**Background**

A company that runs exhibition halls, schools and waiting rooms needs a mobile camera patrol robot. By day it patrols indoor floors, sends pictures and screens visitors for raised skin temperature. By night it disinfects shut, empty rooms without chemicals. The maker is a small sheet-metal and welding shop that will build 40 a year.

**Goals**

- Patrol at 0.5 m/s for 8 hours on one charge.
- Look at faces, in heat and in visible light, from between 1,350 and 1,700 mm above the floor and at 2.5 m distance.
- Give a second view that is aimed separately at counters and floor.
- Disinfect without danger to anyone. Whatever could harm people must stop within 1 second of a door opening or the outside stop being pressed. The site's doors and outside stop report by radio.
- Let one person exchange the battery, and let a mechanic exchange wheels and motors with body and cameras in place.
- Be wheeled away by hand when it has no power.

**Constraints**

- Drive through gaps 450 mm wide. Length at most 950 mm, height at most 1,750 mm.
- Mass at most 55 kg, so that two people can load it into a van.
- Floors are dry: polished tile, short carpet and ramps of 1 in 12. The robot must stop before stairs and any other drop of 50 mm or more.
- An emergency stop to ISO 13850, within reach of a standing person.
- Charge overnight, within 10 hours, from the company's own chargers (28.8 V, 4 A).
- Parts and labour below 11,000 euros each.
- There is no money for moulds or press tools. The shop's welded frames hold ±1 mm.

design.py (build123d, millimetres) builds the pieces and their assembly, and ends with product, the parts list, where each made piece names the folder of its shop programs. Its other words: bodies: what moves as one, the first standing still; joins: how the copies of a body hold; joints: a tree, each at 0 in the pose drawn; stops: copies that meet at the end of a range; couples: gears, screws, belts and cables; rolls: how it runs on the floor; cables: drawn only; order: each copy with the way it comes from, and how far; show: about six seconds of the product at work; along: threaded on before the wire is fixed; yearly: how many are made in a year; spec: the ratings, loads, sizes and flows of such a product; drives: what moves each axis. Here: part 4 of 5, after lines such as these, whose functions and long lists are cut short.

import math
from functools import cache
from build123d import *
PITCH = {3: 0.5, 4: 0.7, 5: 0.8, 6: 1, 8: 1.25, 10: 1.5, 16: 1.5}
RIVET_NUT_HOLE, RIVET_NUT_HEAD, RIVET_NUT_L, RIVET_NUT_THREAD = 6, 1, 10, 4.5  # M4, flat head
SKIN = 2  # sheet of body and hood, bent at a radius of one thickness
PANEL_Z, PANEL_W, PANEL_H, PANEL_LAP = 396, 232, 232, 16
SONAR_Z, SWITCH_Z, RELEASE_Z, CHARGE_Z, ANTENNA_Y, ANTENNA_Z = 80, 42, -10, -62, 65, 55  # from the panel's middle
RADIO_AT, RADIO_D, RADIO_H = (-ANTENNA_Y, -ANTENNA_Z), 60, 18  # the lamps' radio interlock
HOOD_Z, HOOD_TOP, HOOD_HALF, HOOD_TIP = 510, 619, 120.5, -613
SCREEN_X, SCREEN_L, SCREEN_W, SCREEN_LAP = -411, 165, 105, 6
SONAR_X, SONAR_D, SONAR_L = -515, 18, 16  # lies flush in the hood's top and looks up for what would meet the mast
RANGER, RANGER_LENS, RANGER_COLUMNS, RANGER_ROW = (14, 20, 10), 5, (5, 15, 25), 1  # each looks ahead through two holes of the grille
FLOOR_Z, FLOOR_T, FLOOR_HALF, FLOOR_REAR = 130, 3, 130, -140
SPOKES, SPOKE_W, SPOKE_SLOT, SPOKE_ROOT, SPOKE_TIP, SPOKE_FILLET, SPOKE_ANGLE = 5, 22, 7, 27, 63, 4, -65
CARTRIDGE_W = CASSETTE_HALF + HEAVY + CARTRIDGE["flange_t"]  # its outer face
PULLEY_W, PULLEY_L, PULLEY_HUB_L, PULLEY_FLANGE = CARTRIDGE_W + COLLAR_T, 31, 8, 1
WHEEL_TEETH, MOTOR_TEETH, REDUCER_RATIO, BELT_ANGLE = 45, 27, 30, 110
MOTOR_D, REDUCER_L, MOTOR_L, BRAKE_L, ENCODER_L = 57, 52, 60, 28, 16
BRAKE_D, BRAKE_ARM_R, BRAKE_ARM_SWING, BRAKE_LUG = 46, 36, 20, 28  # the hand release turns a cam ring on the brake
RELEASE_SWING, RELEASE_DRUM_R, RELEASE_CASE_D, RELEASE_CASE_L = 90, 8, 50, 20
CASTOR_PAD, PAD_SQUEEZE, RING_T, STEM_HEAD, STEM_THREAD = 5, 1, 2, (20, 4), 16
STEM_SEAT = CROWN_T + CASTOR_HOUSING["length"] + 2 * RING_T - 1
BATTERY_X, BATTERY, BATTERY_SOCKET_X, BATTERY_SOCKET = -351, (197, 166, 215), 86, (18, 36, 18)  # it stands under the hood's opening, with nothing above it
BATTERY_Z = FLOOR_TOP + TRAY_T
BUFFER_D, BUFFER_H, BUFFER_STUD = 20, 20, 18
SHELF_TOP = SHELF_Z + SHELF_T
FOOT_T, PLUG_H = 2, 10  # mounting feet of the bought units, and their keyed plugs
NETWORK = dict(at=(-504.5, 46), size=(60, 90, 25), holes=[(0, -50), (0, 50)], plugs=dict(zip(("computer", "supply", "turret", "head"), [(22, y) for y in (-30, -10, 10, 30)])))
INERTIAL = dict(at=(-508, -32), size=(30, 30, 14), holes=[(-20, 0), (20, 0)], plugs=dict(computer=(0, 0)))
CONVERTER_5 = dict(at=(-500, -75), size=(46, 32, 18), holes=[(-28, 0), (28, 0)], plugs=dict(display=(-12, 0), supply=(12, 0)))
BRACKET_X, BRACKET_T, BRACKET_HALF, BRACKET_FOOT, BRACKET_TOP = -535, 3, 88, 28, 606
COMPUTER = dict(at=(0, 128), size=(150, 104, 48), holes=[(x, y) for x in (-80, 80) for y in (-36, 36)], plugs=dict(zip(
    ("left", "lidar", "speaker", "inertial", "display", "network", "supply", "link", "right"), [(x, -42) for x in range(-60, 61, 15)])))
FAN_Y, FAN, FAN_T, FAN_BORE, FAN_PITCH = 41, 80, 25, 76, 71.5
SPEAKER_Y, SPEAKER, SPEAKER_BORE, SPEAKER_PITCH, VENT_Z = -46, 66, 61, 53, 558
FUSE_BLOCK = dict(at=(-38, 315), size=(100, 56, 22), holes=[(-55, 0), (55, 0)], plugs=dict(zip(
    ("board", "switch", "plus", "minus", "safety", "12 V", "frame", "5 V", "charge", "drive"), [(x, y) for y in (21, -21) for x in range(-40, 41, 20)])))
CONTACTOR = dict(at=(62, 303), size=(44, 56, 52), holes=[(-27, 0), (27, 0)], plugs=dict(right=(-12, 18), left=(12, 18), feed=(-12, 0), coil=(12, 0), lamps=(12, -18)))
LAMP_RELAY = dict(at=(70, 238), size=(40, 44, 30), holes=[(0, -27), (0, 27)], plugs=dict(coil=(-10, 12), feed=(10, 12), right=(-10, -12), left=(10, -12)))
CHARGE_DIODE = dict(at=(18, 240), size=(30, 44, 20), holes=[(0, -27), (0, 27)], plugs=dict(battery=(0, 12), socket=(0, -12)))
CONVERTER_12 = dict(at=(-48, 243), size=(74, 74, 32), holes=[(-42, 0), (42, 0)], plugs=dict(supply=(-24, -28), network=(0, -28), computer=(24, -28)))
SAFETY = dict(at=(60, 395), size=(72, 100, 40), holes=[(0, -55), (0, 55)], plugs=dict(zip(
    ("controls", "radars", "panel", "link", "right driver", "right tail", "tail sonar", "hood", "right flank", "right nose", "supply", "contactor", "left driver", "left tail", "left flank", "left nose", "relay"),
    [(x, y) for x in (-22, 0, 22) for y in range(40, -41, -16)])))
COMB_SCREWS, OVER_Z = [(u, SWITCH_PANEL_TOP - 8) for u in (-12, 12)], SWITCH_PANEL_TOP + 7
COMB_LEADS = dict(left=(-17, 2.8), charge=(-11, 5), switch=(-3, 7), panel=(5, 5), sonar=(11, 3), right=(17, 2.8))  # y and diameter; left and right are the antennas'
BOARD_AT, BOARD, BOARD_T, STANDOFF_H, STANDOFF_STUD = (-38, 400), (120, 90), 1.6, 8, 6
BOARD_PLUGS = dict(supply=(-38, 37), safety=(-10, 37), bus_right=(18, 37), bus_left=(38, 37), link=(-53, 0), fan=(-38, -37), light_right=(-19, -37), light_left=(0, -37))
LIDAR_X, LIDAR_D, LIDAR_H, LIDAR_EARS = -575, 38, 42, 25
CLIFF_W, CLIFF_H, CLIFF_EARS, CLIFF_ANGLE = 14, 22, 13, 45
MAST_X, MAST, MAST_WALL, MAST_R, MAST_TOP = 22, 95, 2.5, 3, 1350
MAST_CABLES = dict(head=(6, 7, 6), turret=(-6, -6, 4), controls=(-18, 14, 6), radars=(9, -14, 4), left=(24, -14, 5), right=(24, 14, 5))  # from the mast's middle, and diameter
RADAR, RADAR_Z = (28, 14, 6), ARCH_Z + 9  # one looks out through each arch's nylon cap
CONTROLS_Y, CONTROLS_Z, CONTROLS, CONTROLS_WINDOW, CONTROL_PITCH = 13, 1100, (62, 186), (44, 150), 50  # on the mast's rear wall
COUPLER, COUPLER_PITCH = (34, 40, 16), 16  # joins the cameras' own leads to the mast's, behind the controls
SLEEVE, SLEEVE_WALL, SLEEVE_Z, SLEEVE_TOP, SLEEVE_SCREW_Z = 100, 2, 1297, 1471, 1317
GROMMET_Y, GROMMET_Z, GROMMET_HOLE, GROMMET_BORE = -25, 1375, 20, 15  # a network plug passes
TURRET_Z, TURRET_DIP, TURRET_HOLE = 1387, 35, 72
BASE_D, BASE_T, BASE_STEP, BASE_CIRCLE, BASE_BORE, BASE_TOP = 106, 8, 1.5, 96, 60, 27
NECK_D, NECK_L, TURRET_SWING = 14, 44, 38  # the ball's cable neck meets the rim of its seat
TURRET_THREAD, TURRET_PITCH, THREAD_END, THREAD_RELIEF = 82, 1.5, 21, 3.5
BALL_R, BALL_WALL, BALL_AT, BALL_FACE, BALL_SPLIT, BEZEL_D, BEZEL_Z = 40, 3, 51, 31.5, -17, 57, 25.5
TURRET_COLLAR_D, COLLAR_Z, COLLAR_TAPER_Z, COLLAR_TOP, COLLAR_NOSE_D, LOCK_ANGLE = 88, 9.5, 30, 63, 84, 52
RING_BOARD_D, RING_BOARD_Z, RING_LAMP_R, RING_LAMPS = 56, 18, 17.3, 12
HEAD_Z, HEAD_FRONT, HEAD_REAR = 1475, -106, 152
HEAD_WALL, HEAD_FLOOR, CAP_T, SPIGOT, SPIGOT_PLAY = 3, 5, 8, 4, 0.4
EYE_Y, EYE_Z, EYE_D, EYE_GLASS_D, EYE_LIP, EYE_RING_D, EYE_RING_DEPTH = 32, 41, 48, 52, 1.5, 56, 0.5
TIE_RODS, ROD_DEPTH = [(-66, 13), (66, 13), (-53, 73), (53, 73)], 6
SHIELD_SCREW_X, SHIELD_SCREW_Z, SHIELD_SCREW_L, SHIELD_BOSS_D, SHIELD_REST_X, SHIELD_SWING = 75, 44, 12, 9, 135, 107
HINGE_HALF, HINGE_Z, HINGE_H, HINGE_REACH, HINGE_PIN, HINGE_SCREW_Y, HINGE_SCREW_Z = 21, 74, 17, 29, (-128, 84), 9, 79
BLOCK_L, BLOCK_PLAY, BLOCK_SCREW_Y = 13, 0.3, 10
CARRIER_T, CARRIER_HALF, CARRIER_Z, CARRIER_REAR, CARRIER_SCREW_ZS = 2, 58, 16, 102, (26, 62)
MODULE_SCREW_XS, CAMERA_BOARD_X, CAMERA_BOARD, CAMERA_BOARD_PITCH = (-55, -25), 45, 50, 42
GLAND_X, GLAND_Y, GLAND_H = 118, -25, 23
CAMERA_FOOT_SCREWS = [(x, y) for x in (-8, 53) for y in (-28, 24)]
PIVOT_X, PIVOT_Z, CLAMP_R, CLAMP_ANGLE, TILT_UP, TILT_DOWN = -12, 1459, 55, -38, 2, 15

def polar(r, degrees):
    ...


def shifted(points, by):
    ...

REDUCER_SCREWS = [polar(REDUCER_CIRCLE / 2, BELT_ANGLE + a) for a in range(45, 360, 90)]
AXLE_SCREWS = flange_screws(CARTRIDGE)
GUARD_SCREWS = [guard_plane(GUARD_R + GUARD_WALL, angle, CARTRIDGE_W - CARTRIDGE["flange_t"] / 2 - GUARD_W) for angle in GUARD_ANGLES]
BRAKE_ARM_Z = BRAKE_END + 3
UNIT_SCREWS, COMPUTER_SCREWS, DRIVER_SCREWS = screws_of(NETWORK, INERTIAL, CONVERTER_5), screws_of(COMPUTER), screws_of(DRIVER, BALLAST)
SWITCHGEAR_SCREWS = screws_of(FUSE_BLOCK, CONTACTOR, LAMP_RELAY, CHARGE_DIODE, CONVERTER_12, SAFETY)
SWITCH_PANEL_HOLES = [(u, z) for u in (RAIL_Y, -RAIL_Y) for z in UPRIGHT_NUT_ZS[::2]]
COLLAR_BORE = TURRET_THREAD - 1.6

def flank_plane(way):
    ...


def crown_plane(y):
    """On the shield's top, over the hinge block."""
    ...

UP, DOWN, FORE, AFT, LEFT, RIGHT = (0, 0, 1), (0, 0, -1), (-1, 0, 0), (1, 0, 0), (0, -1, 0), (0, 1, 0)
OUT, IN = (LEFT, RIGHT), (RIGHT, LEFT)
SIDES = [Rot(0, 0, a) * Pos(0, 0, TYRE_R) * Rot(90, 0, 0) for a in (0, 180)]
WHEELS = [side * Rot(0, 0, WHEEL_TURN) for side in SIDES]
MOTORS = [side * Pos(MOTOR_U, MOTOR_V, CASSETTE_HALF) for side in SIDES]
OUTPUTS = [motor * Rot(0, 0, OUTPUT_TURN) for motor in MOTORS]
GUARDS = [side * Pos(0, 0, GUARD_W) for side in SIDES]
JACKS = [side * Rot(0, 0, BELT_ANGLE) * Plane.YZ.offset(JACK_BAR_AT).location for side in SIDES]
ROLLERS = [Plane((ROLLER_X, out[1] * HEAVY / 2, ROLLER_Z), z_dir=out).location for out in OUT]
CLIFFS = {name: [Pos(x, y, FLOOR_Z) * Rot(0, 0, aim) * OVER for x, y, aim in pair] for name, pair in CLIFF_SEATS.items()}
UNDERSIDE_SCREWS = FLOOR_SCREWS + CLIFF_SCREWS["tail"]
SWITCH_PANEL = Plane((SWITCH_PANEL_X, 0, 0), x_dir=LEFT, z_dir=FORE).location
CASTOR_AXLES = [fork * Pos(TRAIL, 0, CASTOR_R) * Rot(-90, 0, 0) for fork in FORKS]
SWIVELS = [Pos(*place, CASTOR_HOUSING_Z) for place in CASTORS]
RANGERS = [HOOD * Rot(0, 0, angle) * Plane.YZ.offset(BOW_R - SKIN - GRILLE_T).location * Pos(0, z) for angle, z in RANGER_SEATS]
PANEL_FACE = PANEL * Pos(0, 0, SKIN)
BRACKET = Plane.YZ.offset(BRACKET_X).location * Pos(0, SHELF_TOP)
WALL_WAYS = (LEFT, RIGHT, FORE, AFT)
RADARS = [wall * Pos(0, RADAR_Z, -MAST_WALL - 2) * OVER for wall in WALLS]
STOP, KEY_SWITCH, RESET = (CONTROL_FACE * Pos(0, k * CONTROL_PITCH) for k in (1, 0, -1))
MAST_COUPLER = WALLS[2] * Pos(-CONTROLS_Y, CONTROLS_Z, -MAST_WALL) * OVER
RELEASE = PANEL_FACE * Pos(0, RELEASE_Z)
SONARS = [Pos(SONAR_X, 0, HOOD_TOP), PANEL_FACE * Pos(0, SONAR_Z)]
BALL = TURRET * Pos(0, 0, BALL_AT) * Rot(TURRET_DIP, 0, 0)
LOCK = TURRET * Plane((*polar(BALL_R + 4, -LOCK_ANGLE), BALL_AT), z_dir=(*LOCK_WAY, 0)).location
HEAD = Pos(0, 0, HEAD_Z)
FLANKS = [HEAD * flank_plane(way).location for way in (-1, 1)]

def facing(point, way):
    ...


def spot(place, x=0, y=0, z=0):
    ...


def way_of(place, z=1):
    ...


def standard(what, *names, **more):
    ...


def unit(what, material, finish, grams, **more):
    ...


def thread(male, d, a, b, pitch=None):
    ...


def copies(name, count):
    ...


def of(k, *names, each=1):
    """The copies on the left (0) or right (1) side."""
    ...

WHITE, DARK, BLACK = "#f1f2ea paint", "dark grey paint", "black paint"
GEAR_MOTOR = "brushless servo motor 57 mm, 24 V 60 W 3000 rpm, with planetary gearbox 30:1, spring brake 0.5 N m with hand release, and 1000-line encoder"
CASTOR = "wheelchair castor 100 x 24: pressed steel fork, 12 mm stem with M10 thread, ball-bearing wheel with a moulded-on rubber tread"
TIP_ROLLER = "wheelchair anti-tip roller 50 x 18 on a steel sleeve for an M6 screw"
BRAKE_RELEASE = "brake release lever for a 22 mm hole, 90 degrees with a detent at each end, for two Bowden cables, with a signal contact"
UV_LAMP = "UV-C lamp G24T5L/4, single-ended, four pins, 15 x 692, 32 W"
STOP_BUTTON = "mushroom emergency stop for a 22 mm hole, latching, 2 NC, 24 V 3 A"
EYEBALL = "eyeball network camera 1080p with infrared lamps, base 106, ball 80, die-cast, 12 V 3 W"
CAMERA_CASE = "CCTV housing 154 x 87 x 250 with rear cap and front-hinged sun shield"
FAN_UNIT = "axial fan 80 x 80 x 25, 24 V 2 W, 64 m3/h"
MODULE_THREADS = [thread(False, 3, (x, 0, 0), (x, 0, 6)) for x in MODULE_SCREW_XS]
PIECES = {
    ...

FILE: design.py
    **standard("ISO7040 M6", "Shelf nut", "Roller nut"),
    **standard("ISO7040 M10", "Stem nut"),
    **standard("NYLON M4", "Sealing washer"),
    **standard("ISO7089 M5", "Tab shim", "Tab washer"),
    **standard("ISO7089 M6", "Tilt washer", "Cassette washer"),
    **standard("DIN137 M6", "Tilt spring washer"),
    **standard("CLINCH M3", "Turret nut", "Lamp nut", "Carrier nut"),
    **standard("CLINCH M4", "Hood nut", "Panel nut", "Fan nut", "Sleeve nut", "Control plate nut"),
    **standard("CLINCH M5", "Tab nut"),
    **standard("CLINCH M6", "Tilt nut"),

    **dict.fromkeys(("Rivet nut", "Switch panel nut"), unit("blind rivet nut M4, flat head, sheet 0.5-3, steel", "zinc steel", "zinc steel", 1.4, threads=[thread(False, 4, (0, 0, RIVET_NUT_THREAD - RIVET_NUT_L), (0, 0, -RIVET_NUT_L))])),
    "Driver plate screw": unit("knurled thumb screw M4 x 16, with collar, head 16 x 9.5", "stainless steel 303", "stainless steel", 9, threads=[thread(True, 4, (0, 0, 0), (0, 0, -16))]),
    "Motor washer": unit("large or penny washer ISO7093 M5, 15 x 1, zinc steel", "mild steel", "zinc steel", 1.2),
    "Mast washer": unit("serrated lock washer DIN 6798 A M6, 11 x 0.7, zinc steel", "spring steel", "zinc steel", 0.3),
    "Key": unit("parallel key DIN 6885 A 5 x 5 x 16", "steel C45", "steel", 3),
    "Tyre": unit("foam-filled tyre 10 x 2, 254 x 46, bead seat 152", "rubber", "#34383a rubber", 750),
    "Castor fork": unit(CASTOR, "steel", BLACK, 190),
    "Castor stem": unit(CASTOR, "steel", "zinc steel", 58, threads=[thread(True, 10, (0, 0, STEM_SEAT + 3), (0, 0, STEM_SEAT + STEM_THREAD))]),
    "Castor axle": unit(CASTOR, "steel", "chrome", 24),
    "Castor hub": unit(CASTOR, "aluminium", "aluminium", 150),
    "Castor tyre": unit(CASTOR, "rubber", "black rubber", 100),
    "Tip roller": unit(TIP_ROLLER, "PA6", "black plastic", 38),
    "Roller sleeve": unit(TIP_ROLLER, "steel", "zinc steel", 8),
    "Wheel pulley": unit("timing pulley AT5, 45 teeth, 20 mm belt, bore 15, keyway", "aluminium", "aluminium", 250),
    "Motor pulley": unit("timing pulley AT5, 27 teeth, 20 mm belt, bore 12, keyway", "aluminium", "aluminium", 85, threads=[thread(False, 5, (13.5, 0, PULLEY_HUB_L / 2), (7.8, 0, PULLEY_HUB_L / 2))]),
    "Belt": unit("timing belt AT5, 20 wide, steel cords, endless, 525 long, 105 teeth", "polyurethane rubber", "black rubber", 35),
    "Reducer case": unit(GEAR_MOTOR, "steel", "steel", 480, threads=[thread(False, 5, (*p, 0), (*p, -10)) for p in REDUCER_SCREWS]),
    "Reducer output": unit(GEAR_MOTOR, "steel", "steel", 260),
    "Motor stator": unit(GEAR_MOTOR, "steel and copper", BLACK, 520),
    "Motor rotor": unit(GEAR_MOTOR, "steel and magnets", "steel", 190),
    "Brake coil": unit(GEAR_MOTOR, "steel and copper", "zinc steel", 175),
    "Brake disc": unit(GEAR_MOTOR, "aluminium with linings", "black", 13),
    "Brake arm": unit(GEAR_MOTOR, "steel", "zinc steel", 14),
    "Release case": unit(BRAKE_RELEASE, "PA6-GF30", "black plastic", 60, threads=[thread(True, 22, (0, 0, -SKIN), (0, 0, 6), 1.5)]),
    "Release lever": unit(BRAKE_RELEASE, "PA6-GF30", "#e8b800 plastic", 22),
    "Encoder": unit(GEAR_MOTOR, "PBT", "black plastic", 30),
    "Motor driver": unit("brushless servo driver 24 V, 5 A rated, 15 A peak, RS-485, with encoder input and repeat output, brake output, a quick stop input for each direction, and two-channel safe torque off", "aluminium", "black anodised aluminium", 280),
    "Battery": unit("LiFePO4 battery 25.6 V 38 Ah, 197 x 166 x 215, with protection board, thermistor, 40 A fuse, finger-safe socket and handle", "ABS", "#1d3f7a plastic", 8900),
    "Fuse block": unit("fuse block 32 V with negative bus, 25 A main fuse and six branch fuses", "PBT", "black plastic", 150),
    "Contactor": unit("two-pole DC contactor 50 A with mirror contact, coil 24 V 3 W", "PBT", "grey plastic", 200),
    "Lamp relay": unit("force-guided relay module 24 V, 2 NO 8 A and 1 NC, with a 5 A fuse", "PBT", "#2f7d4a plastic", 60),
    "Charge diode": unit("blocking diode module 40 V 10 A", "aluminium", "black anodised aluminium", 45),
    "Safety controller": unit("configurable safety controller 24 V 4 W, 32 inputs, 12 outputs, 4 test pulse outputs, 2 encoder inputs for speed, direction and standstill, coded plugs", "PC", "#e8c400 plastic", 320),
    "Radio interlock": unit("safety radio receiver 24 V 1 W with built-in aerial, M12 stud, 2 NO contacts closed while all its paired door contacts and its remote stop report safe", "ABS", "#f1f2ea plastic", 55,
                            threads=[thread(True, 12, (0, 0, 0), (0, 0, -12), 1)]),
    "Converter 12 V": unit("DC-DC converter 24 V to 12 V 10 A", "aluminium", "aluminium", 280),
    "Converter 5 V": unit("DC-DC converter 24 V to 5 V 5 A", "aluminium", "aluminium", 60),
    "Computer": unit("fanless navigation computer 12 V 25 W, 8 GB, dual-band wireless, audio amplifier", "aluminium", "dark grey paint", 950),
    "Network switch": unit("Ethernet switch 12 V 3 W, with 12 V on the spare pairs of two ports, each behind a 1.5 A resettable fuse", "steel", "#27476e paint", 180),
    "Inertial unit": unit("nine-axis inertial unit, USB 5 V", "aluminium", "red anodised aluminium", 25),
    "Lidar": unit("360 degree lidar, 12 m, USB 5 V 1.5 W", "PC", "black plastic", 70),
    "Floor sensor": unit("optical floor sensor 24 V 0.3 W with background suppression, 30 to 300 mm, 10 ms, set to 205 mm, output on while it sees the floor nearer than that", "ABS", "black plastic", 12),
    "Range sensor": unit("multi-zone time-of-flight sensor 24 V 0.6 W, 60 x 60 degrees, 2 m, 30 ms, self-adhesive, output on while its taught field is free", "ABS", "black plastic", 5),
    "Sonar": unit("flush ultrasonic sensor 18 mm, 24 V 0.5 W, 1.2 m, output on while the way is free", "PBT", "#f1f2ea plastic", 12),
    "Presence radar": unit("24 GHz presence radar 24 V 0.4 W, 120 degrees, 6 m, contact closed while nobody is near", "ABS", "black plastic", 4),
    "Light bar": unit("blue LED bar 24 V 3 W", "PC", "#3a5bff plastic", 35),
    "Display": unit("touch display 7 inch with cover glass, 5 V 4 W", "glass", "#0e4a46 glossy plastic", 260),
    "Speaker": unit("speech loudspeaker 66 mm square, 8 ohm, 5 W", "zinc steel", "black paint", 138),
    "Fan frame": unit(FAN_UNIT, "PBT", "black plastic", 44),
    "Fan rotor": unit(FAN_UNIT, "PBT", "dark grey plastic", 30),
    "Buffer": unit("rubber buffer mount 20 x 20 M6, two studs 18 mm", "rubber and steel", "black rubber", 23, threads=[thread(True, 6, (0, 0, 0), (0, 0, -BUFFER_STUD)), thread(True, 6, (0, 0, BUFFER_H), (0, 0, BUFFER_H + BUFFER_STUD))]),
    "Strap foam": unit("self-adhesive EPDM foam strip 25 x 3", "foam", "black foam", 2),
    "Lamp pad": unit("self-adhesive soft silicone foam pad 18 x 8", "foam", "grey foam", 0.5),
    "Edging": unit("adhesive-lined nylon edging for 3 mm sheet, 5 x 4, cut to 116", "PA6", "black plastic", 1.4),
    **dict.fromkeys(("Standoff", "Camera standoff"), unit("brass standoff M3, 8 high, with a stud of 6", "brass", "brass", 1.8, threads=[thread(True, 3, (0, 0, 0), (0, 0, -STANDOFF_STUD)), thread(False, 3, (0, 0, STANDOFF_H), (0, 0, STANDOFF_H - 6))])),
    "Stop button body": unit(STOP_BUTTON, "PA6", "yellow plastic", 14, threads=[thread(True, 22, (0, 0, 0), (0, 0, -13), 1.5)]),
    "Stop button contacts": unit(STOP_BUTTON, "PA6", "grey plastic", 28),
    "Stop button head": unit(STOP_BUTTON, "PA6", "red plastic", 14),
    "Key switch": unit("key switch for a 22 mm hole, 2 NO, 24 V 1 A, key free when off", "zinc", "chrome", 50, threads=[thread(True, 22, (0, 0, 0), (0, 0, -14), 1.5)]),
    "Reset button": unit("push button for a 22 mm hole, momentary, 1 NO, 24 V 1 A", "PA6", "#2458c8 plastic", 20, threads=[thread(True, 22, (0, 0, 0), (0, 0, -14), 1.5)]),
    "Main switch": unit("rotary main switch 22 mm, 32 V 40 A", "PA6", "black plastic", 60, threads=[thread(True, 22, (0, 0, 0), (0, 0, -14), 1.5)]),
    "Charge socket": unit("charge socket M20, 30 V 10 A, with a break contact and a sprung cap", "brass", "nickel", 30, threads=[thread(True, 20, (0, 0, 0), (0, 0, -14), 1)]),
    "Antenna": unit("puck antenna 2.4 and 5 GHz, M12 stud", "ABS", "#f1f2ea plastic", 35, threads=[thread(True, 12, (0, 0, 0), (0, 0, -12), 1)]),
    **dict.fromkeys(("Switch nut", "Control nut"), unit("panel nut M22 x 1.5", "PA6", "grey plastic", 3, threads=[thread(False, 22, (0, 0, 0), (0, 0, 5), 1.5)])),
    "Socket nut": unit("panel nut M20 x 1", "brass", "nickel", 10, threads=[thread(False, 20, (0, 0, 0), (0, 0, 5), 1)]),
    "Antenna nut": unit("panel nut M12 x 1", "brass", "nickel", 6, threads=[thread(False, 12, (0, 0, 0), (0, 0, 5), 1)]),
    "Lamp ballast": unit("electronic ballast 24 V DC for one 32 W UV-C lamp, isolated output, shuts down without a lamp", "aluminium", "white paint", 130),
    "Lamp holder": unit("four-pin lamp holder, surface mounting, with a keyed 600 V plug at its back", "PC", "#f1f2ea plastic", 18),
    "Lamp tube": unit(UV_LAMP, "glass", "clear", 65),
    "Lamp cap": unit(UV_LAMP, "ceramic", "#f1f2ea plastic", 8),
    "Mast coupler": unit("twin RJ45 coupler, self-adhesive", "ABS", "grey plastic", 20),
    "Cable grommet": unit("rubber grommet for a 20 mm hole, 20 x 15, 2 mm panel", "rubber", "black rubber", 1.5),
    "Cable gland": unit("white nylon cable gland M16 x 1.5 with sealing ring, cable 4.5 to 10 mm, IP68, without locknut", "PA6", "#f1f2ea plastic", 7, threads=[thread(True, 16, (0, 0, 0), (0, 0, -7))]),
    "Cap seal": unit("O-ring 134 x 1.5, EPDM 70", "rubber EPDM", "black rubber", 0.9),
    "Turret base": unit(EYEBALL, "aluminium", WHITE, 170, threads=[thread(True, TURRET_THREAD, (0, 0, BASE_T + THREAD_RELIEF), (0, 0, THREAD_END), TURRET_PITCH)]),
    "Turret collar": unit(EYEBALL, "aluminium", WHITE, 110, threads=[thread(False, TURRET_THREAD, (0, 0, COLLAR_Z), (0, 0, THREAD_END), TURRET_PITCH),
                                                                     thread(False, 4, *[(*polar(r, -LOCK_ANGLE), BALL_AT) for r in (TURRET_COLLAR_D / 2 - 1.5, COLLAR_BORE / 2)])]),
    "Turret ball": unit(EYEBALL, "aluminium", WHITE, 100),
    "Ball back": unit(EYEBALL, "aluminium", WHITE, 42),
    "Lamp ring board": unit(EYEBALL, "FR4", "black plastic", 6),
    "Turret lamps": unit(EYEBALL, "epoxy", "#c9cbc0 glossy plastic", 3),
    "Turret window": unit(EYEBALL, "glass", "clear", 6),
    "Turret module": unit(EYEBALL, "PC and FR4", "black plastic", 28),
    "Turret lens": unit(EYEBALL, "glass", "#6d7a78 glossy plastic", 1),
    "Camera housing": unit(CAMERA_CASE, "aluminium", WHITE, 1000, threads=[
        *[thread(False, 5, (*p, 0), (*p, HEAD_FLOOR)) for p in CAMERA_FOOT_SCREWS], thread(False, 16, (GLAND_X, GLAND_Y, 0), (GLAND_X, GLAND_Y, HEAD_FLOOR)),
        *[thread(False, 4, *[spot(flank_plane(way).location, z=-depth) for depth in (7, SHIELD_SCREW_L + 2)]) for way in (-1, 1)]]),
    "Camera rear cap": unit(CAMERA_CASE, "aluminium", WHITE, 380),
    "Sun shield": unit(CAMERA_CASE, "aluminium", WHITE, 300),
    "Hinge bracket": unit(CAMERA_CASE, "aluminium", WHITE, 8),
    "Hinge block": unit(CAMERA_CASE, "PA6", "black plastic", 9),
    "Thermal window": unit("germanium window 52 x 2, coated for 8 to 14 um", "glass", "#15171a glossy plastic", 23),
    "Visible window": unit("smoked glass disc 52 x 2", "glass", "#0b0c0f glossy plastic", 11),
    "Thermal core": unit("uncooled thermal core 400 x 300, calibrated for 30 to 45 C, 5 V 1.5 W", "aluminium", "black anodised aluminium", 160, threads=MODULE_THREADS),
    "Zoom block": unit("zoom camera block 1920 x 1080, 5 V 3 W", "PC and steel", "black plastic", 210, threads=MODULE_THREADS),
    "Video board": unit("two-channel network video encoder module, 5 V 3 W", "FR4", "green plastic", 25),
    "Hood shim": unit("self-adhesive polyamide washer 4.5 x 11 x 0.5", "PA6", "#f1f2ea plastic", 0.05),
    "Desiccant": unit("silica gel sachet 5 g, self-adhesive", "paper", "white paper", 6),
    "Carrier foot": unit("self-adhesive rubber foot 14 x 9", "rubber", "black rubber", 2),
}
PIECES["Camera face"]["threads"] = [thread(False, 4, (*p, CAP_T + SPIGOT), (*p, CAP_T + SPIGOT - ROD_DEPTH)) for p in TIE_RODS]


# ---- Bodies, joints and joins

NAMES = ("left", "right")
BODIES = {"chassis": ["Floor plate-1"]}
JOINTS, COUPLES, DRIVES, JOINS = [], [], [], []


def join(kind, firsts, seconds):
    JOINS.extend([a, b, kind] for a, b in zip(firsts, seconds * len(firsts) if len(seconds) == 1 else seconds))


def hinge(name, on, place, **more):
    JOINTS.append({"name": name, "type": "hinge", "on": on, "moves": name, "at": spot(place), "axis": way_of(place), **more})


for k, side in enumerate(NAMES):
    wheel, pinion, spindle, arm, swivel, roller, tip = (f"{side} {what}" for what in ("wheel", "motor pulley", "rotor", "brake arm", "swivel", "castor wheel", "tip roller"))
    BODIES[wheel] = of(k, "Wheel shaft", "Axle spacer", "Wheel pulley", "Wheel spacer", "Rim", "Rim ring", "Tyre") + of(k, "Rim screw", each=SPOKES) + of(k, "Axle bearing inner", "Key", "End washer", "Shaft screw", each=2)
    BODIES[pinion] = of(k, "Reducer output", "Motor pulley", "Pulley set screw")
    BODIES[spindle] = of(k, "Motor rotor", "Brake disc")
    BODIES[arm], BODIES[tip] = of(k, "Brake arm"), of(k, "Tip roller")
    BODIES[swivel] = of(k, "Castor fork", "Castor stem", "Stem spacer", "Stem nut", "Castor axle") + of(k, "Swivel bearing inner", "Stem ring", each=2)
    BODIES[roller] = of(k, "Castor hub", "Castor tyre")
    hinge(wheel, "chassis", SIDES[k] * Pos(0, 0, CARTRIDGE_W), axis=LEFT)
    hinge(pinion, "chassis", MOTORS[k], axis=LEFT)
    hinge(spindle, "chassis", MOTORS[k] * Pos(0, 0, -REDUCER_L), axis=LEFT)
    hinge(arm, "chassis", MOTORS[k] * Pos(0, 0, BRAKE_ARM_Z), range=[0, BRAKE_ARM_SWING])
    hinge(tip, "chassis", ROLLERS[k])
    hinge(swivel, "chassis", SWIVELS[k])
    hinge(roller, swivel, CASTOR_AXLES[k])
    COUPLES.append({"follows": pinion, "drive": wheel, "between": of(k, "Motor pulley", "Wheel pulley"), "belt": of(k, "Belt")[0]})
    COUPLES.append({"follows": spindle, "drive": pinion, "ratio": REDUCER_RATIO, "between": of(k, "Motor rotor", "Reducer output"), "unit": True})
    COUPLES.append({"follows": arm, "drive": "brake release", "ratio": RELEASE_DRUM_R / BRAKE_ARM_R, "cable": True})
    # 0.18 N m at 3000 rpm, through 30:1 and 45:27 at an efficiency of 0.84. In service the wheel is held to 226 degrees a second, which is 0.5 m/s.
    DRIVES.append({"joint": wheel, "by": of(k, "Motor stator", "Motor rotor"), "rated": 7.5, "peak": 15, "speed": 360, "brake": True})
    join("weld", of(k, "Rail"), of(k, "Upright", each=2)[:1])
    join("weld", copies("Tie", 2) + copies("Frame foot", 2), 2 * of(k, "Upright", each=2))
    join("weld", of(k, "Upright", each=2)[1:], ["Tail plate-1"])
    join("weld", copies("Foot bar", 2) + copies("Jack bar", 2), of(k, "Axle plate"))
    join("press", of(k, "Axle bearing outer", each=2), of(k, "Axle housing"))
    join("press", of(k, "Swivel bearing outer", each=2), of(k, "Castor housing"))

BODIES["head"] = [f"{name}-1" for name in (
    "Camera housing", "Camera face", "Camera rear cap", "Thermal window", "Visible window", "Camera carrier", "Carrier foot", "Thermal core", "Zoom block", "Supply board", "Video board",
    "Desiccant", "Cable gland", "Hinge bracket", "Hinge pin", "Hinge nut", "Camera foot")] + [copy for name, count in (
    ("Cap seal", 2), ("Tie rod", 4), ("Sealing washer", 4), ("Tie rod nut", 4), ("Carrier screw", 2), ("Carrier nut", 8), ("Module screw", 4), ("Camera standoff", 8), ("Camera board screw", 8), ("Hinge screw", 2),
    ("Foot screw", 4), ("Tilt nut", 2), ("Tilt washer", 2), ("Tilt spring washer", 2), ("Tilt screw", 2)) for copy in copies(name, count)]
BODIES["shield"] = ["Sun shield-1", "Hinge block-1", *copies("Crown screw", 2)]
BODIES["turret"] = of(0, "Turret ball", "Ball back", "Turret window", "Lamp ring board", "Turret lamps", "Turret module", "Turret lens")
BODIES["brake release"] = ["Release lever-1"]
BODIES["fan"] = ["Fan rotor-1"]
BODIES["stop button"] = ["Stop button head-1"]
# The head tilts as far as its slot and the sleeve's top let it
hinge("head", "chassis", facing((PIVOT_X, SLEEVE / 2, PIVOT_Z), LEFT), range=[-TILT_UP, TILT_DOWN], holds_by=["Tilt washer-2", "Head sleeve-1"])
# With its two flank screws out, the sun shield swings up on its hinge.
SHIELD_SCREWS_OUT = {f"{side} shield screw": 360 * math.ceil(SHIELD_SCREW_L / PITCH[4]) for side in NAMES}
for k, (name, turn) in enumerate(SHIELD_SCREWS_OUT.items()):
    BODIES[name] = of(k, "Shield screw")
    hinge(name, "head", FLANKS[k], type="screw", pitch=PITCH[4], range=[0, turn], comes_out=True)
hinge("shield", "head", HEAD * facing((HINGE_PIN[0], 0, HINGE_PIN[1]), LEFT), range=[0, SHIELD_SWING], after=SHIELD_SCREWS_OUT, holds_by="hand")
# The lever at the tail opens both brakes, so that the robot can be wheeled without power
hinge("brake release", "chassis", RELEASE, range=[0, RELEASE_SWING], holds_by=["Release lever-1", "Release case-1"])
hinge("fan", "chassis", BRACKET * Pos(FAN_Y, VENT_Z - SHELF_TOP))
# The ball's neck swings in a cone: sideways it goes 15 degrees at this dip and 38 when level, and its cable ends the turn
JOINTS.append({"name": "turret", "type": "ball", "on": "chassis", "moves": "turret", "at": spot(BALL), "axis": way_of(BALL),
               "range": {"tilt": [-15, 15], "lean": [-TURRET_DIP - TURRET_SWING, TURRET_SWING - TURRET_DIP], "turn": [-180, 180]}, "holds_by": ["Lock screw-1", "Turret ball-1"]})
JOINTS.append({"name": "stop button", "type": "slide", "on": "chassis", "moves": "stop button", "at": spot(STOP), "axis": FORE, "range": [0, 5],
               "holds_by": ["Stop button head-1", "Stop button body-1"]})

# Frame and cassette: MIG fillets. Body, hood and mast: TIG, the outer seams ground flush; the grille is tacked.
# Metric screws take medium thread locker, but for the mast bolts and those of hood, panels, straps, lamp fittings, shield, head tilt and turret lock; those that pass into the top camera take thread sealant.
join("weld", copies("Rail", 2), ["Floor plate-1"])
join("weld", copies("Upright", 4), ["Mast plate-1"])
join("weld", ["Roller arm-1"], ["Foot bar-2"])
join("weld", ["Ledge-1", "Shell-1", "Back-1", "Deck-1", *copies("Body tab", 4)], ["Skirt-1"])
join("weld", ["Shell-1", "Back-1", "Hood top-1", "Grille-1", "Mast-1"], ["Ledge-1", "Deck-1", "Hood-1", "Hood-1", "Mast flange-1"])
join("press", copies("Tab nut", 4), copies("Body tab", 4))
join("press", copies("Hood nut", 4), ["Shell-1"])
join("press", copies("Panel nut", 6), ["Back-1"])
join("press", copies("Turret nut", 3), ["Head sleeve-1"])
join("press", copies("Tilt nut", 2), ["Camera foot-1"])
join("press", copies("Carrier nut", 8), ["Camera carrier-1"])
join("press", copies("Fan nut", 4), ["Nose bracket-1"])
join("press", copies("Sleeve nut", 4) + copies("Lamp nut", 4) + copies("Control plate nut", 2), ["Mast-1"])
join("crimp", copies("Switch panel nut", 4) + copies("Rivet nut", 4), [f"Upright-{k}" for k in (1, 1, 3, 3, 2, 2, 4, 4)])  # each is set by folding its neck
join("glue", copies("Hood shim", 4), ["Shell-1"])
join("glue", copies("Strap foam", 2) + copies("Lamp pad", 2), copies("Battery strap", 2) + copies("Lamp keeper", 2))
join("glue", copies("Edging", 2), ["Switch panel-1"])
join("glue", copies("Range sensor", len(RANGERS)), ["Grille-1"])
join("glue", ["Grille filter-1", "Display-1", "Sonar-1", "Sonar-2"], ["Grille-1", "Hood top-1", "Hood top-1", "Service panel-1"])
join("glue", ["Thermal window-1", "Visible window-1"], ["Camera face-1"])
join("glue", ["Carrier foot-1", "Desiccant-1"], ["Camera carrier-1"])
join("glue", copies("Arch cap", 4) + copies("Arch grommet", 4) + ["Mast coupler-1"], ["Mast-1"])
join("glue", copies("Presence radar", 4), copies("Arch cap", 4))
# Bonded by the makers of turret and lamps
join("glue", of(0, "Turret window", "Lamp ring board", "Turret module", "Turret lens"), of(0, "Turret ball", "Turret ball", "Lamp ring board", "Turret module"))

join("glue", copies("Lamp cap", 4), [tube for tube in copies("Lamp tube", 2) for _ in range(2)])


# ---- Order of assembly

def put(names, way=None, travel=30, **more):
    return {"put": [names] if isinstance(names, str) else names, **({"from": list(way), "travel": travel} if way else {}), **more}


def group(name, steps, way, travel):
    return [{"group": name, "steps": steps}, put("@" + name, way, travel)]


def bearing(name, n, way):
    return put([f"{name} outer-{n}", f"{name} inner-{n}"], way, 20)


def cartridge_steps(k):
    out, inward, first, second = OUT[k], IN[k], 2 * k + 1, 2 * k + 2
    return [
        *group(f"{NAMES[k]} cartridge", [
            put(of(k, "Axle housing")), bearing("Axle bearing", first, out), put(of(k, "Axle spacer"), inward, 40), bearing("Axle bearing", second, inward),
            put(of(k, "Wheel shaft"), out, 50), put(f"End washer-{first}", inward, 10), put(f"Shaft screw-{first}", inward, 20)], DOWN, 80),
        *[put(name, path=[[20 * v for v in inward], [math.copysign(25, u * inward[1]), 0, 0], [0, 0, -150]]) for name, (u, _) in zip(of(k, "Axle housing screw", each=4), AXLE_SCREWS)]]


def drive_steps(k):
    out, inward, first, second = OUT[k], IN[k], 2 * k + 1, 2 * k + 2
    radial = [list(Plane(place[k]).x_dir) for place in (WHEELS, OUTPUTS)]
    return [
        put(of(k, "Reducer case", "Reducer output", "Motor stator", "Motor rotor", "Brake coil", "Brake disc", "Brake arm", "Encoder"), inward, 150),
        put(of(k, "Motor washer", each=4), out, 10), put(of(k, "Motor screw", each=4), out, 25), put(f"Key-{first}", radial[0], 10), put(of(k, "Wheel pulley"), out, 75),
        put(of(k, "Motor pulley"), out, 40), put(of(k, "Pulley set screw"), radial[1], 12),
        put(of(k, "Belt"), in_place="wound"),  # endless: looped over both pulleys with the motor slid down, then tensioned by the jack screw
        put(of(k, "Belt guard"), out, 85), *[put(name, way_of(GUARDS[k] * screw.location), 12) for name, screw in zip(of(k, "Guard screw", each=2), GUARD_SCREWS)],
        put(of(k, "Wheel spacer"), out, 45), put(f"Key-{second}", radial[0], 10),
        *group(f"{NAMES[k]} wheel", [put(of(k, "Rim")), put(of(k, "Tyre"), out, 50), put(of(k, "Rim ring"), out, 20), put(of(k, "Rim screw", each=SPOKES), inward, 40)], out, 50),
        put(f"End washer-{second}", out, 10), put(f"Shaft screw-{second}", out, 20)]


def castor_steps(k):
    first, second = 2 * k + 1, 2 * k + 2
    return [
        *group(f"{NAMES[k]} swivel", [
            put(of(k, "Castor housing")), bearing("Swivel bearing", first, DOWN), put(of(k, "Stem spacer"), UP, 40), bearing("Swivel bearing", second, UP),
            put(of(k, "Castor pad"), UP, 40)], DOWN, 45),
        put(of(k, "Pad sleeve", each=4), UP, 15), put(of(k, "Castor screw", each=4), UP, 25),
        *group(f"{NAMES[k]} castor", [put(of(k, "Castor fork", "Castor stem", "Castor axle", "Castor hub", "Castor tyre")), put(f"Stem ring-{first}", UP, 65)], DOWN, 65),
        put(f"Stem ring-{second}", UP, 25), put(of(k, "Stem nut"), UP, 25)]


def driver_steps(k):
    return [
        *group(f"{NAMES[k]} driver", [put(of(k, "Driver plate")), put(of(k, "Motor driver", "Lamp ballast"), OUT[k]), put(of(k, "Driver screw", each=6), OUT[k], 15)], AFT, 300),
        put(of(k, "Driver plate screw", each=2), OUT[k], 20)]


def lamp_steps(k):
    lift_off = [[0, 0, 12], [30 * v for v in OUT[k]]]
    return [put(of(k, "Lamp tube") + of(k, "Lamp cap", each=2), path=lift_off),
            {"group": f"{NAMES[k]} keeper", "steps": [put(of(k, "Lamp keeper")), put(of(k, "Lamp pad"), DOWN, 20)]}, put(f"@{NAMES[k]} keeper", path=lift_off), put(of(k, "Keeper screw"), OUT[k])]


LENS_WAY, BACK_WAY = way_of(BALL), way_of(BALL, -1)
ORDER = [
    put("Floor plate-1"), put(copies("Rail", 2), DOWN),
    *group("tower", [
        put(copies("Tie", 2) + copies("Frame foot", 2)), *[put(of(k, "Upright", each=2), OUT[k]) for k in (0, 1)], put("Mast plate-1", UP), put("Tail plate-1", AFT)], AFT, 30),
    put(copies("Switch panel nut", 4), FORE, 15), *[put(of(k, "Rivet nut", each=2), OUT[k], 15) for k in (0, 1)], *castor_steps(0), *castor_steps(1),
    put(["Lidar-1", *copies("Light bar", 2), *copies("Floor sensor", 2 * len(CLIFFS))], DOWN, 40), put(copies("Underside screw", len(UNDERSIDE_SCREWS)), DOWN, 15),
    *group("switch panel", [
        put("Switch panel-1"), *[put(of(k, "Edging"), OUT[k], 10) for k in (0, 1)], put("Lead comb-1", FORE, 15), put(copies("Comb screw", 2), FORE, 15),
        put(of(0, "Fuse block", "Contactor", "Lamp relay", "Charge diode", "Converter 12 V", "Safety controller"), FORE),
        put(copies("Switchgear screw", len(SWITCHGEAR_SCREWS)), FORE, 15), put(copies("Standoff", 4), FORE, 15), put("Control board-1", FORE), put(copies("Board screw", 4), FORE, 15)], FORE, 30),
    put(copies("Switch panel screw", 4), FORE, 20),
    put("Battery tray-1", UP), put(copies("Shelf post", 4) + copies("Strap post", 4), UP), put(copies("Post screw", 8), DOWN, 20), put(copies("Buffer", 4), UP, 25),
    *group("shelf", [put("Shelf-1"), put(of(0, "Network switch", "Inertial unit", "Converter 5 V"), UP), put(copies("Unit screw", len(UNIT_SCREWS)), UP, 15)], UP, 40),
    *group("nose bracket", [
        put("Nose bracket-1"), put(copies("Fan nut", 4), FORE, 10), put(["Fan frame-1", "Fan rotor-1"], AFT), put(copies("Fan screw", 4), AFT, 40), put("Speaker-1", FORE, 40),
        put(copies("Speaker screw", 4), FORE, 15), put("Computer-1", AFT), put(copies("Computer screw", 4), AFT, 15)], UP, 40),
    put(copies("Shelf nut", 4), UP, 20), put(copies("Tab shim", 4), UP, 10),
    *group("body", [
        put("Skirt-1"),
        *[step for k in range(4) for step in group(f"tab {k + 1}", [put(of(k, "Body tab")), put(of(k, "Tab nut"), UP, 10)], DOWN, 50)],
        put("Ledge-1", FORE, 30), put("Shell-1", UP), put("Back-1", AFT, 40), put("Deck-1", UP),
        *[put(of(k, "Hood nut", each=2), IN[k], 10) for k in (0, 1)], put(copies("Panel nut", 6), FORE, 10)], UP, 520),
    put(copies("Tab washer", 4), DOWN, 10), put(copies("Tab screw", 4), DOWN, 20),
    *group("drive cassette", [
        put(copies("Foot bar", 2) + copies("Jack bar", 2)), *[put(of(k, "Axle plate"), OUT[k]) for k in (0, 1)], put("Roller arm-1", DOWN),
        *[put(of(k, name), way_of(JACKS[k], -1), 35) for k in (0, 1) for name in ("Jack nut", "Jack screw")],
        *cartridge_steps(0), *cartridge_steps(1), *drive_steps(0), *drive_steps(1),
        *[put(of(k, "Tip roller", "Roller sleeve"), OUT[k]) for k in (0, 1)], put("Roller axle-1", LEFT, 60), put("Roller nut-1", RIGHT, 15)], DOWN, 240),
    put(copies("Cassette washer", 4), DOWN, 10), put(copies("Cassette screw", 4), DOWN, 25),
    # On the bench each lamp lead is fed through the flange and out of its window, and plugged to its holder. The grommet is closed round all six leads
    # under the flange, and their lower plugs go down through the mast plate's bore before the mast is set on.
    put("Mast grommet-1", UP, 15),
    *group("mast", [
        put("Mast-1"), *[put(of(k, "Lamp nut", each=2), IN[k], 10) for k in (0, 1)],
        *[put(name, [-v for v in way], 10) for name, way in zip(copies("Sleeve nut", 4), WALL_WAYS)], put(copies("Control plate nut", 2), FORE, 10), put("Mast flange-1", DOWN),
        *[step for k, way in enumerate(WALL_WAYS) for inward in [[-v for v in way]] for step in group(f"arch {k + 1}", [put(of(k, "Arch cap")), put(of(k, "Presence radar"), inward, 10)], inward, 10)],
        *[put(name, way, 10) for name, way in zip(copies("Arch grommet", 4), WALL_WAYS)], put("Mast coupler-1", AFT, 100),
        *[put(of(k, name), OUT[k]) for k in (0, 1) for name in ("Lamp holder", "Holder screw")]], UP, 30),
    put(copies("Mast washer", 8), UP, 10), put(copies("Mast bolt", 8), UP, 25), *lamp_steps(0), *lamp_steps(1),
    *group("sleeve", [put("Head sleeve-1"), put(copies("Turret nut", 3), AFT, 10), put("Cable grommet-1", AFT, 15), put("Turret base-1", FORE), put(copies("Turret screw", 3), FORE, 15)], UP, 60),
    *[put(name, way, 15) for name, way in zip(copies("Sleeve screw", 4), WALL_WAYS)],
    put(BODIES["turret"], LENS_WAY, 40),
    put("Turret collar-1", FORE, 90), put("Lock screw-1", way_of(LOCK), 10),
    *group("head", [
        put("Camera housing-1"), put("Cable gland-1", DOWN, 15), put("Camera foot-1", DOWN), put(copies("Tilt nut", 2), LEFT, 10), put(copies("Foot screw", 4), DOWN, 15),
        *group("camera insert", [
            put("Camera face-1"), put(["Thermal window-1", "Visible window-1"], AFT, 20), put("Cap seal-1", AFT, 15),
            *group("carrier", [put("Camera carrier-1"), put(copies("Carrier nut", 8), DOWN, 10)], AFT, 30), put(copies("Carrier screw", 2), AFT, 15),
            put(["Thermal core-1", "Zoom block-1"], AFT), put(copies("Module screw", 4), DOWN, 15), put(copies("Camera standoff", 8), UP, 15), put(["Supply board-1", "Video board-1", "Desiccant-1"], UP),
            put(copies("Camera board screw", 8), UP, 15), put("Carrier foot-1", DOWN, 10), put(copies("Tie rod", 4), AFT, 15),
            put("Hinge bracket-1", FORE), put(copies("Hinge screw", 2), FORE, 35), put("Hinge block-1", FORE), put("Hinge pin-1", LEFT, 55), put("Hinge nut-1", RIGHT, 15)], FORE, 260),
        *group("rear cap", [put("Camera rear cap-1"), put("Cap seal-2", FORE, 15)], AFT, 30), put(copies("Sealing washer", 4), AFT, 10), put(copies("Tie rod nut", 4), AFT, 15),
        put("Sun shield-1", AFT, 300), *[put(f"Shield screw-{k + 1}", list(flank_plane(way).z_dir), 15) for k, way in enumerate((-1, 1))],
        *[put(f"Crown screw-{k + 1}", list(crown_plane(way * BLOCK_SCREW_Y).z_dir), 15) for k, way in enumerate((-1, 1))]], UP, 70),
    put(copies("Tilt washer", 2), RIGHT, 10), put(copies("Tilt spring washer", 2), RIGHT, 10), put(copies("Tilt screw", 2), RIGHT, 20),
    *group("controls", [
        put("Control plate-1"), put(["Stop button body-1", "Stop button head-1"], AFT, 55), put(["Key switch-1", "Reset button-1"], AFT, 55),
        put(copies("Control nut", 3), FORE, 50), put("Stop button contacts-1", FORE, 15)], AFT, 55),
    put(copies("Control plate screw", 2), AFT, 15), *driver_steps(0), *driver_steps(1),
    put("Battery-1", UP, 400), *[step for k in (0, 1) for step in group(f"strap {k + 1}", [put(of(k, "Battery strap")), put(of(k, "Strap foam"), DOWN, 10)], UP, 230)],
    put(copies("Strap screw", 4), UP, 25),
    *group("service panel", [
        put("Service panel-1"), put(["Main switch-1", "Charge socket-1", "Sonar-2", "Radio interlock-1", *copies("Antenna", 2)], AFT, 55), put(["Switch nut-1", "Socket nut-1", *copies("Antenna nut", 3)], FORE, 50),
        put("Release case-1", FORE, 15), put("Switch nut-2", AFT, 15), put("Release lever-1", AFT, 35)], AFT, 55),
    put(copies("Panel screw", 6), AFT, 15),
    *[put(of(k, "Hood shim", each=2), OUT[k], 10) for k in (0, 1)],
    *group("hood", [put("Hood-1"), put("Hood top-1", UP, 110), put("Grille-1", AFT, 20), put("Grille filter-1", AFT, 20),
                    *[put(of(k, "Range sensor"), way_of(place, -1), 15) for k, place in enumerate(RANGERS)], put(["Display-1", "Sonar-1"], UP)], UP, 110),
    *[put(of(k, "Hood screw", each=2), OUT[k], 15) for k in (0, 1)],
]


# ---- Cables
# Rails:
#   25.6 V, 21 A peak: battery (40 A fuse inside), its plug, main fuse (25 A) in the fuse block, main switch, back to the fuse block's bus; battery leads 4 mm2, switch loop 2 x 2.5 mm2.
#   Charge, 28.8 V, 4 A: socket, blocking diode, its own fuse in the fuse block, battery. The socket's pins are dead without a charger.
#   Drive, 25.6 V, 7 A rated and 14 A peak: fuse block (15 A), both poles of the contactor, both motor drivers; 2 x 1.5 mm2.
#   Lamps, 25.6 V, 3.3 A at most: from behind the contactor, through the lamp relay's fuse and its two contacts in series, to both ballasts.
#   Logic, 25.6 V, 1 A each: fuse block to control board, and to safety controller. 12 V, 4 A: converter, computer, network switch. 5 V, 1 A: converter, display.
#   Bonding: a lead joins the negative bus to the frame. The eight mast bolts run dry in the frame's mast plate, on serrated washers; round each bolt the coat is masked off
#   both faces of flange and deck and off the mast plate, so that mast and body are bonded through them. The control plate is bare under its screws.
# The safety controller's inputs are on at 24 V and sink 10 mA each. It reads back the contactor's mirror contact and the lamp relay's NC contact, and won't start if either is welded.
#   27 of its 32 inputs: stop button 2, reset 1, key 2, radio interlock 2, radars 1, floor sensors 8, range sensors 3, sonars 2, charger 1, brake lever 1, read-backs 2, RUN and LAMP 2.
#   Its 2 encoder inputs take each driver's repeat output, for speed, direction and standstill. Its 4 test pulses feed the two channels of stop button, key and radio interlock.
#   10 of its 12 outputs: contactor 1, lamp relay 1, torque off 2 (each to both drivers), forward and reverse quick stop of each driver 4, READY and LIT 2.
# Driving:
#   The drivers ramp at 1 m/s2 to 0.5 m/s forward, 0.3 m/s in reverse, and 0.3 m/s at the castors in a turn; a tenth more trips the safety controller, as the stop button does.
#   A quick stop begins within 60 ms and brakes at 1.5 m/s2 (4.6 N m a wheel; the tyres give 1.9 m/s2 on tile): 113 mm from 0.5 m/s, 134 from 0.55, and 48 from 0.3.
#   A floor sensor, range sensor or sonar gives a quick stop toward its side, and that way stays barred until the robot has backed or turned away.
#   The floor sensors trip at a drop of 30 mm. The range sensors' field is 400 wide and 800 long, and at its far end reaches from 100 to 1,000 above the floor.
#   The computer stops RUN for whatever the lidar sees in the robot's path within 500.
#   RUN is a pulse train that the computer keeps up; 0.2 s without it gives a quick stop. So does a push of 100 N that the ramp doesn't account for.
#   Stop button: the lamps go out and the drivers make a quick stop; after 0.6 s torque is off, the contactor drops and the brakes close. Only the reset button starts it again.
#   A charger plugged in, or the brake lever over: no drive and no lamps.
# Lamps: their light is harmful out to 30 m, so they burn only in a shut, emptied room and never in an open hall.
#   The radio interlock closes only while it hears that every door of the room is shut, and that the operator's remote stop, outside, isn't pressed.
#   A door, the remote stop or a lost link puts the lamps out within 0.5 s. Door contacts and remote belong to the site, like the charger, and are left out.
#   A run also needs the key turned, the wheels at rest, and nobody within the radars' 6 m for 30 s, while light bars and speaker warn. It ends after 20 minutes at most,
#   and after any trip the operator must start it again. The control board asks for a run only after a charge,
#   and the robot must be charged again before it patrols.
# Loads and inputs:
#   Each motor (3 x 1.5 mm2), its brake (0.3 A) and its encoder: the driver above its tail, by three cables that loop for the plugs' and the motor's travel. RS-485 links each driver to the control board.
#   Fan and light bars: switched outputs of the control board. Each lamp: its ballast, by one sheathed 600 V lead of 4 x 0.5 mm2, whose loop in the mast lets the holder come 60 mm off.
#   Safety controller: one lead serves hood sonar and range sensors; one brake lever, charge socket and radio interlock (6 cores: 24 V, 0 V and both contacts); one each nose and corner floor sensor. Each has cores of its own.
#   Top camera and turret: one network cable each, by way of the mast coupler, with 12 V on its spare pairs, fused at 1.5 A in the network switch. In the top camera the supply board makes 5 V.
#   Lidar, inertial unit, display, speaker, antennas and control board: the computer's ports.
# Every lead ends in a keyed plug. Those to hood, service panel and control plate hang in loops, so that each cover comes 100 mm off before it is unplugged.
# Each battery lead is one core; any other cable carries all cores of its run, and the ties that bundle them are left out

def cable(d, colour, *corners, body="chassis", start_on=None, end_on=None, last=1, bend=None):
    """Runs along the corners and rounds each, with a radius of 3.2 diameters unless one is given; the last so many corners ride on end_on."""
    spots = [Vector(*c) for c in corners]
    ways = [(b - a).normalized() for a, b in zip(spots, spots[1:])]
    through = [(0, spots[0], ways[0])]
    for k, (p, a, b) in enumerate(zip(spots[1:], ways, ways[1:]), 1):
        reach = (bend or 3.2 * d) * math.tan(math.radians(a.get_angle(b)) / 2)
        through += [(k, p - a * reach, a), (k, p + b * reach, b)]
    through.append((len(ways), spots[-1], ways[-1]))
    through = [t for t, before in zip(through, [None] + through) if not before or (t[1] - before[1]).length > 0.5]
    return {"d": d, "finish": f"{colour} rubber",
            "through": [[end_on if end_on and k >= len(spots) - last else start_on if start_on and k == 0 else body, [round(v, 2) for v in p], [round(v, 4) for v in way]] for k, p, way in through]}


def plug(seat, device, name):
    return spot(seat, *device["plugs"][name], device["size"][2] + PLUG_H)


def shelf_plug(device, name):
    return plug(Pos(*device["at"], SHELF_TOP), device, name)


def panel_plug(device, name):
    return plug(SWITCH_PANEL * Pos(*device["at"]), device, name)


def computer_plug(name):
    return plug(BRACKET * Pos(*COMPUTER["at"]), COMPUTER, name)


def board_plug(name):
    return spot(SWITCH_PANEL * Pos(*BOARD_AT), *BOARD_PLUGS[name], STANDOFF_H + BOARD_T)


def fuse(name):
    return panel_plug(FUSE_BLOCK, name)


def safety(name):
    return panel_plug(SAFETY, name)


def up_to(z, point):
    return point, (*point[:2], z)


def down_from(z, point):
    return up_to(z, point)[::-1]


def jumper(d, colour, a, b, z, **more):
    return cable(d, colour, *up_to(z, a), *down_from(z, b), **more)


def out_to(x, point):
    return point, (x, *point[1:])


def in_from(x, point):
    return out_to(x, point)[::-1]


def bridge(d, colour, a, b, x):
    """Between two plugs on the switch panel."""
    return cable(d, colour, *out_to(x, a), *in_from(x, b))


def to_nose(start, x, way, z, front):
    """From the switch panel along the shell's side, clear of the battery's way out."""
    return *out_to(x, start), (x, way * LANE_Y, z), (front, way * LANE_Y, z)


def along_tower(d, colour, start, x, end):
    """From the switch panel, round its edge, to a plug on a driver plate."""
    y = math.copysign(LANE_Y, end[1])
    return cable(d, colour, *out_to(x, start), (x, y, end[2]), (end[0], y, end[2]), end)


def service_loop(name, x, z):
    """Through the comb and between the uprights, in a wave that pays out when the service panel comes off."""
    y = COMB_LEADS[name][0]
    return (x, y, OVER_Z), (-85, y, OVER_Z), (-72, y, 345), (-10, y, 345), (0, y, 450), (42, y, 450), (50, y, 345), (95, y, 345), (95, y, z)


def riser(y, x, end):
    """From under the floor, round its rear edge and up to the switch panel."""
    return (RISER_X, y, UNDER_Z), (RISER_X, y, 150), (x, y, 165), (x, y, end[2] - 40), *in_from(x, end)


def cliff_side(name, k, side, off=0):
    """Where a lead leaves a floor sensor; side 1 is the one that faces outward when it looks ahead."""
    return spot(CLIFFS[name][k], 0, -side * OUT[k][1] * (CLIFF_W / 2 + off), FLOOR_Z - UNDER_Z)


def ranger_back(k, x, y, off=0):
    return spot(RANGERS[k], x, y, -RANGER[2] - off)


def in_mast(name, z, aside=0):
    x, y, _ = MAST_CABLES[name]
    return MAST_X + x + aside, y, z


def to_mast(name, x, z):
    return (x, MAST_CABLES[name][1], z), in_mast(name, z)


def coupler_port(way, end):
    return spot(MAST_COUPLER, way * COUPLER_PITCH / 2, -end * COUPLER[1] / 2, COUPLER[2] / 2)


def radar_end(k, way):
    return [spot(RADARS[k], way * x, 0, RADAR[2] / 2) for x in (RADAR[0] / 2, MAST / 2 - MAST_WALL - 2 - RADAR[2] / 2)]


LANE_Y, RISER_X, UNDER_Z = 106, FLOOR_REAR + 6, FLOOR_Z - 9
POLES = [(BATTERY_X + BATTERY_SOCKET_X + BATTERY_SOCKET[0] / 2, y, BATTERY_Z + BATTERY[2] + BATTERY_SOCKET[2] / 2) for y in (-9, 9)]
# The top camera's lead snakes in the mast, and pays out the 35 mm that the head's tilt takes; so does the controls' lead, for its plate.
HEAD_SLACK = [(MAST_X + x, y, z) for x, y, z in ((25, 28, 1195), (-22, 24, 1240), (10, GROMMET_Y, 1300))]
CONTROLS_SLACK = [in_mast("controls", z, 44 * (k % 2)) for k, z in enumerate(range(580, 1001, 52))]
# Phases, brake and encoder of the right motor: diameter, colour, and the height and corners (x, -y) of a level loop on the side away from the belt.
MOTOR_LEADS = [(6, "orange", 348, [(100, 60), (100, 118), (58, 118)]), (3, "grey", 336, []), (4, "green", 336, [(12, 114)])]
BOARD_TOP = HEAD_Z + CARRIER_Z + STANDOFF_H + BOARD_T
SUPPLY_PLUGS = dict(supply=(19, 0), video=(0, 19), core=(-19, -6), zoom=(-19, 6))
NECK_END = Vector(spot(BALL, z=-NECK_L))
NECK_BEND = NECK_END + Vector(BACK_WAY) * 5


def supply_plug(name):
    return (*shifted([SUPPLY_PLUGS[name]], (CAMERA_BOARD_X, -EYE_Y))[0], BOARD_TOP)


def video_plug(x, y):
    return CAMERA_BOARD_X + x, EYE_Y + y, BOARD_TOP + 6


def module_lead(colour, start, rear, y, z):
    return cable(2, colour, *up_to(HEAD_Z + z, start), (rear + 8, y, HEAD_Z + z), (rear, y, HEAD_Z + z), body="head")


CABLES = [
    # Supply
    cable(5, "red", *out_to(-238, POLES[1]), (-238, POLES[1][1], 314), *in_from(-200, fuse("plus"))),
    cable(5, "black", *out_to(-238, POLES[0]), (-238, POLES[0][1], 314), *in_from(-200, fuse("minus"))),
    cable(COMB_LEADS["switch"][1], "red", *out_to(-215, fuse("switch")), *service_loop("switch", -215, PANEL_Z + SWITCH_Z), spot(PANEL_FACE, COMB_LEADS["switch"][0], SWITCH_Z, -44)),
    cable(COMB_LEADS["charge"][1], "grey", *out_to(-232, panel_plug(CHARGE_DIODE, "socket")), *service_loop("charge", -232, PANEL_Z + CHARGE_Z)[:-3], (70, 0, PANEL_Z + CHARGE_Z), spot(PANEL_FACE, 0, CHARGE_Z, -26)),
    bridge(5, "grey", panel_plug(CHARGE_DIODE, "battery"), fuse("charge"), -180),
    bridge(6, "red", fuse("drive"), panel_plug(CONTACTOR, "feed"), -212),
    bridge(4, "violet", panel_plug(CONTACTOR, "lamps"), panel_plug(LAMP_RELAY, "feed"), -206),
    bridge(4, "red", fuse("board"), board_plug("supply"), -178),
    bridge(3, "red", fuse("safety"), safety("supply"), -192),
    bridge(4, "red", fuse("12 V"), panel_plug(CONVERTER_12, "supply"), -188),
    bridge(3, "green", fuse("frame"), spot(SWITCH_PANEL, *SWITCH_PANEL_HOLES[2], 2.2), -196),
    cable(3, "red", *to_nose(fuse("5 V"), -244, -1, 368, -470), *down_from(368, shelf_plug(CONVERTER_5, "supply"))),
    cable(4, "yellow", *to_nose(panel_plug(CONVERTER_12, "computer"), -226, 1, 445, -460), *in_from(-460, computer_plug("supply"))),
    cable(3, "yellow", *to_nose(panel_plug(CONVERTER_12, "network"), -238, 1, 350, -462), (-462, 36, 376), *down_from(376, shelf_plug(NETWORK, "supply"))),
    # Safety
    bridge(3, "orange", safety("contactor"), panel_plug(CONTACTOR, "coil"), -203),
    bridge(3, "orange", safety("relay"), panel_plug(LAMP_RELAY, "coil"), -236),
    bridge(4, "yellow", safety("link"), board_plug("safety"), -198),
    cable(6, "yellow", *out_to(-200, safety("controls")), (-200, safety("controls")[1], 479), *to_mast("controls", -200, 479), *CONTROLS_SLACK, in_mast("controls", 1060), *in_from(MAST_X - 18, spot(STOP, z=-47))),
    cable(2.5, "yellow", *out_to(MAST_X + 3, spot(KEY_SWITCH, 0, 4, -36)), (MAST_X + 3, CONTROLS_Y, CONTROLS_Z + CONTROL_PITCH - 19)),
    bridge(2.5, "yellow", spot(KEY_SWITCH, 0, -4, -36), spot(RESET, z=-36), MAST_X + 3),
    cable(4, "orange", *out_to(-216, safety("radars")), *to_mast("radars", -216, 488), in_mast("radars", 1200), *down_from(1240, spot(RADARS[3], 0, RADAR[1] / 2, RADAR[2] / 2))),
    *[cable(2, "orange", *radar_end(a, 1), radar_end(b, -1)[0]) for a, b in ((3, 1), (1, 2), (2, 0))],
    cable(COMB_LEADS["panel"][1], "yellow", *out_to(-226, safety("panel")), *service_loop("panel", -226, PANEL_Z + RELEASE_Z), spot(RELEASE, COMB_LEADS["panel"][0], 0, -SKIN - RELEASE_CASE_L)),
    bridge(3.5, "yellow", spot(RELEASE, -14, -8, -SKIN - RELEASE_CASE_L), spot(PANEL_FACE, *RADIO_AT, -12), 128),
    cable(2.5, "yellow", *out_to(128, spot(RELEASE, 0, -16, -SKIN - RELEASE_CASE_L)), *in_from(128, spot(PANEL_FACE, 0, CHARGE_Z + 6, -26))),
    cable(COMB_LEADS["sonar"][1], "black", *out_to(-242, safety("tail sonar")), *service_loop("sonar", -242, PANEL_Z + SONAR_Z), (120, 0, PANEL_Z + SONAR_Z), spot(SONARS[1], z=-SONAR_L)),
    cable(4, "black", *to_nose(safety("hood"), -236, -1, 450, -330), (-400, -LANE_Y - 4, 380), (-470, -LANE_Y - 4, 590), (-480, 0, 609), spot(SONARS[0], SONAR_D / 2, 0, -10)),
    cable(3, "black", spot(SONARS[0], -SONAR_D / 2, 0, -8), spot(SONARS[0], -68, 0, -8), ranger_back(1, 0, 5, 17), ranger_back(1, 0, 5)),
    *[cable(2, "black", ranger_back(1, 4 * way, -5), ranger_back(1, 4 * way, -5, 12), ranger_back(1 + way, 0, -5, 12), ranger_back(1 + way, 0, -5)) for way in (-1, 1)],
    # Nose and hood
    cable(3, "black", *to_nose(board_plug("link"), -160, 1, 422, -463), *in_from(-463, computer_plug("link"))),
    cable(2.5, "red", *to_nose(board_plug("fan"), -168, 1, 400, -440), (-500, 95, 558), (BRACKET_X + FAN_T / 2, 95, VENT_Z), (BRACKET_X + FAN_T / 2, FAN_Y + FAN / 2, VENT_Z)),
    cable(4, "blue", *up_to(384, shelf_plug(NETWORK, "computer")), (-456, 10, 384), *in_from(-456, computer_plug("network"))),
    cable(3, "black", *up_to(380, shelf_plug(INERTIAL, "computer")), (-462, -15, 380), *in_from(-462, computer_plug("inertial"))),
    cable(2.5, "grey", *out_to(-465, (BRACKET_X + 30, SPEAKER_Y, VENT_Z)), *in_from(-465, computer_plug("speaker"))),
    cable(3, "black", (LIDAR_X - 22, -11, FLOOR_Z - 10), (-628, -11, FLOOR_Z - 10), (-628, -11, 165), (-532, -101, 240), (-532, -101, 395), (-460, -101, 395), *in_from(-460, computer_plug("lidar"))),
    cable(5, "black", *up_to(372, (SCREEN_X + 35, -15, HOOD_TOP - 18)), (-425, 0, 372), *in_from(-425, computer_plug("display"))),
    cable(3, "red", *up_to(390, (SCREEN_X + 55, -22, HOOD_TOP - 18)), (-400, -75, 390), *down_from(390, shelf_plug(CONVERTER_5, "display"))),
    # Cameras
    cable(6, "black", *up_to(386, shelf_plug(NETWORK, "head")), (-445, LANE_Y + 6, 386), (-400, LANE_Y + 6, 488), (-230, LANE_Y, 488), *to_mast("head", -170, 488), in_mast("head", 545),
          (MAST_X - 30, 32, 640), (MAST_X - 30, 32, 960), *down_from(1045, coupler_port(-1, -1))),
    cable(6, "black", *up_to(1150, coupler_port(-1, 1)), *HEAD_SLACK, (MAST_X + 10, GROMMET_Y, GROMMET_Z),
          (GLAND_X - 24, GROMMET_Y, GROMMET_Z), (GLAND_X, GLAND_Y, HEAD_Z - GLAND_H - 8), (GLAND_X, GLAND_Y, HEAD_Z + 54), *down_from(HEAD_Z + 54, video_plug(20, 0)), end_on="head", last=4),
    cable(4, "blue", *up_to(396, shelf_plug(NETWORK, "turret")), (-460, LANE_Y - 8, 410), (-430, LANE_Y, 498), (-220, LANE_Y, 498), *to_mast("turret", -150, 496), in_mast("turret", 960), *down_from(1050, coupler_port(1, -1))),
    cable(4, "blue", *up_to(1200, coupler_port(1, 1)), (MAST_X - 22, -22, 1260), (MAST_X - 22, -22, 1300), (MAST_X + 10, 0, 1340), (MAST_X + 10, 0, NECK_BEND.Z), NECK_BEND, spot(BALL, z=RING_BOARD_Z - 22), end_on="turret", last=2),
    jumper(2, "yellow", video_plug(0, 20), supply_plug("supply"), BOARD_TOP + 16, body="head"),
    jumper(2, "red", supply_plug("video"), video_plug(0, -7)[:2] + (HEAD_Z + CARRIER_Z + STANDOFF_H + 9,), BOARD_TOP + 21, body="head"),
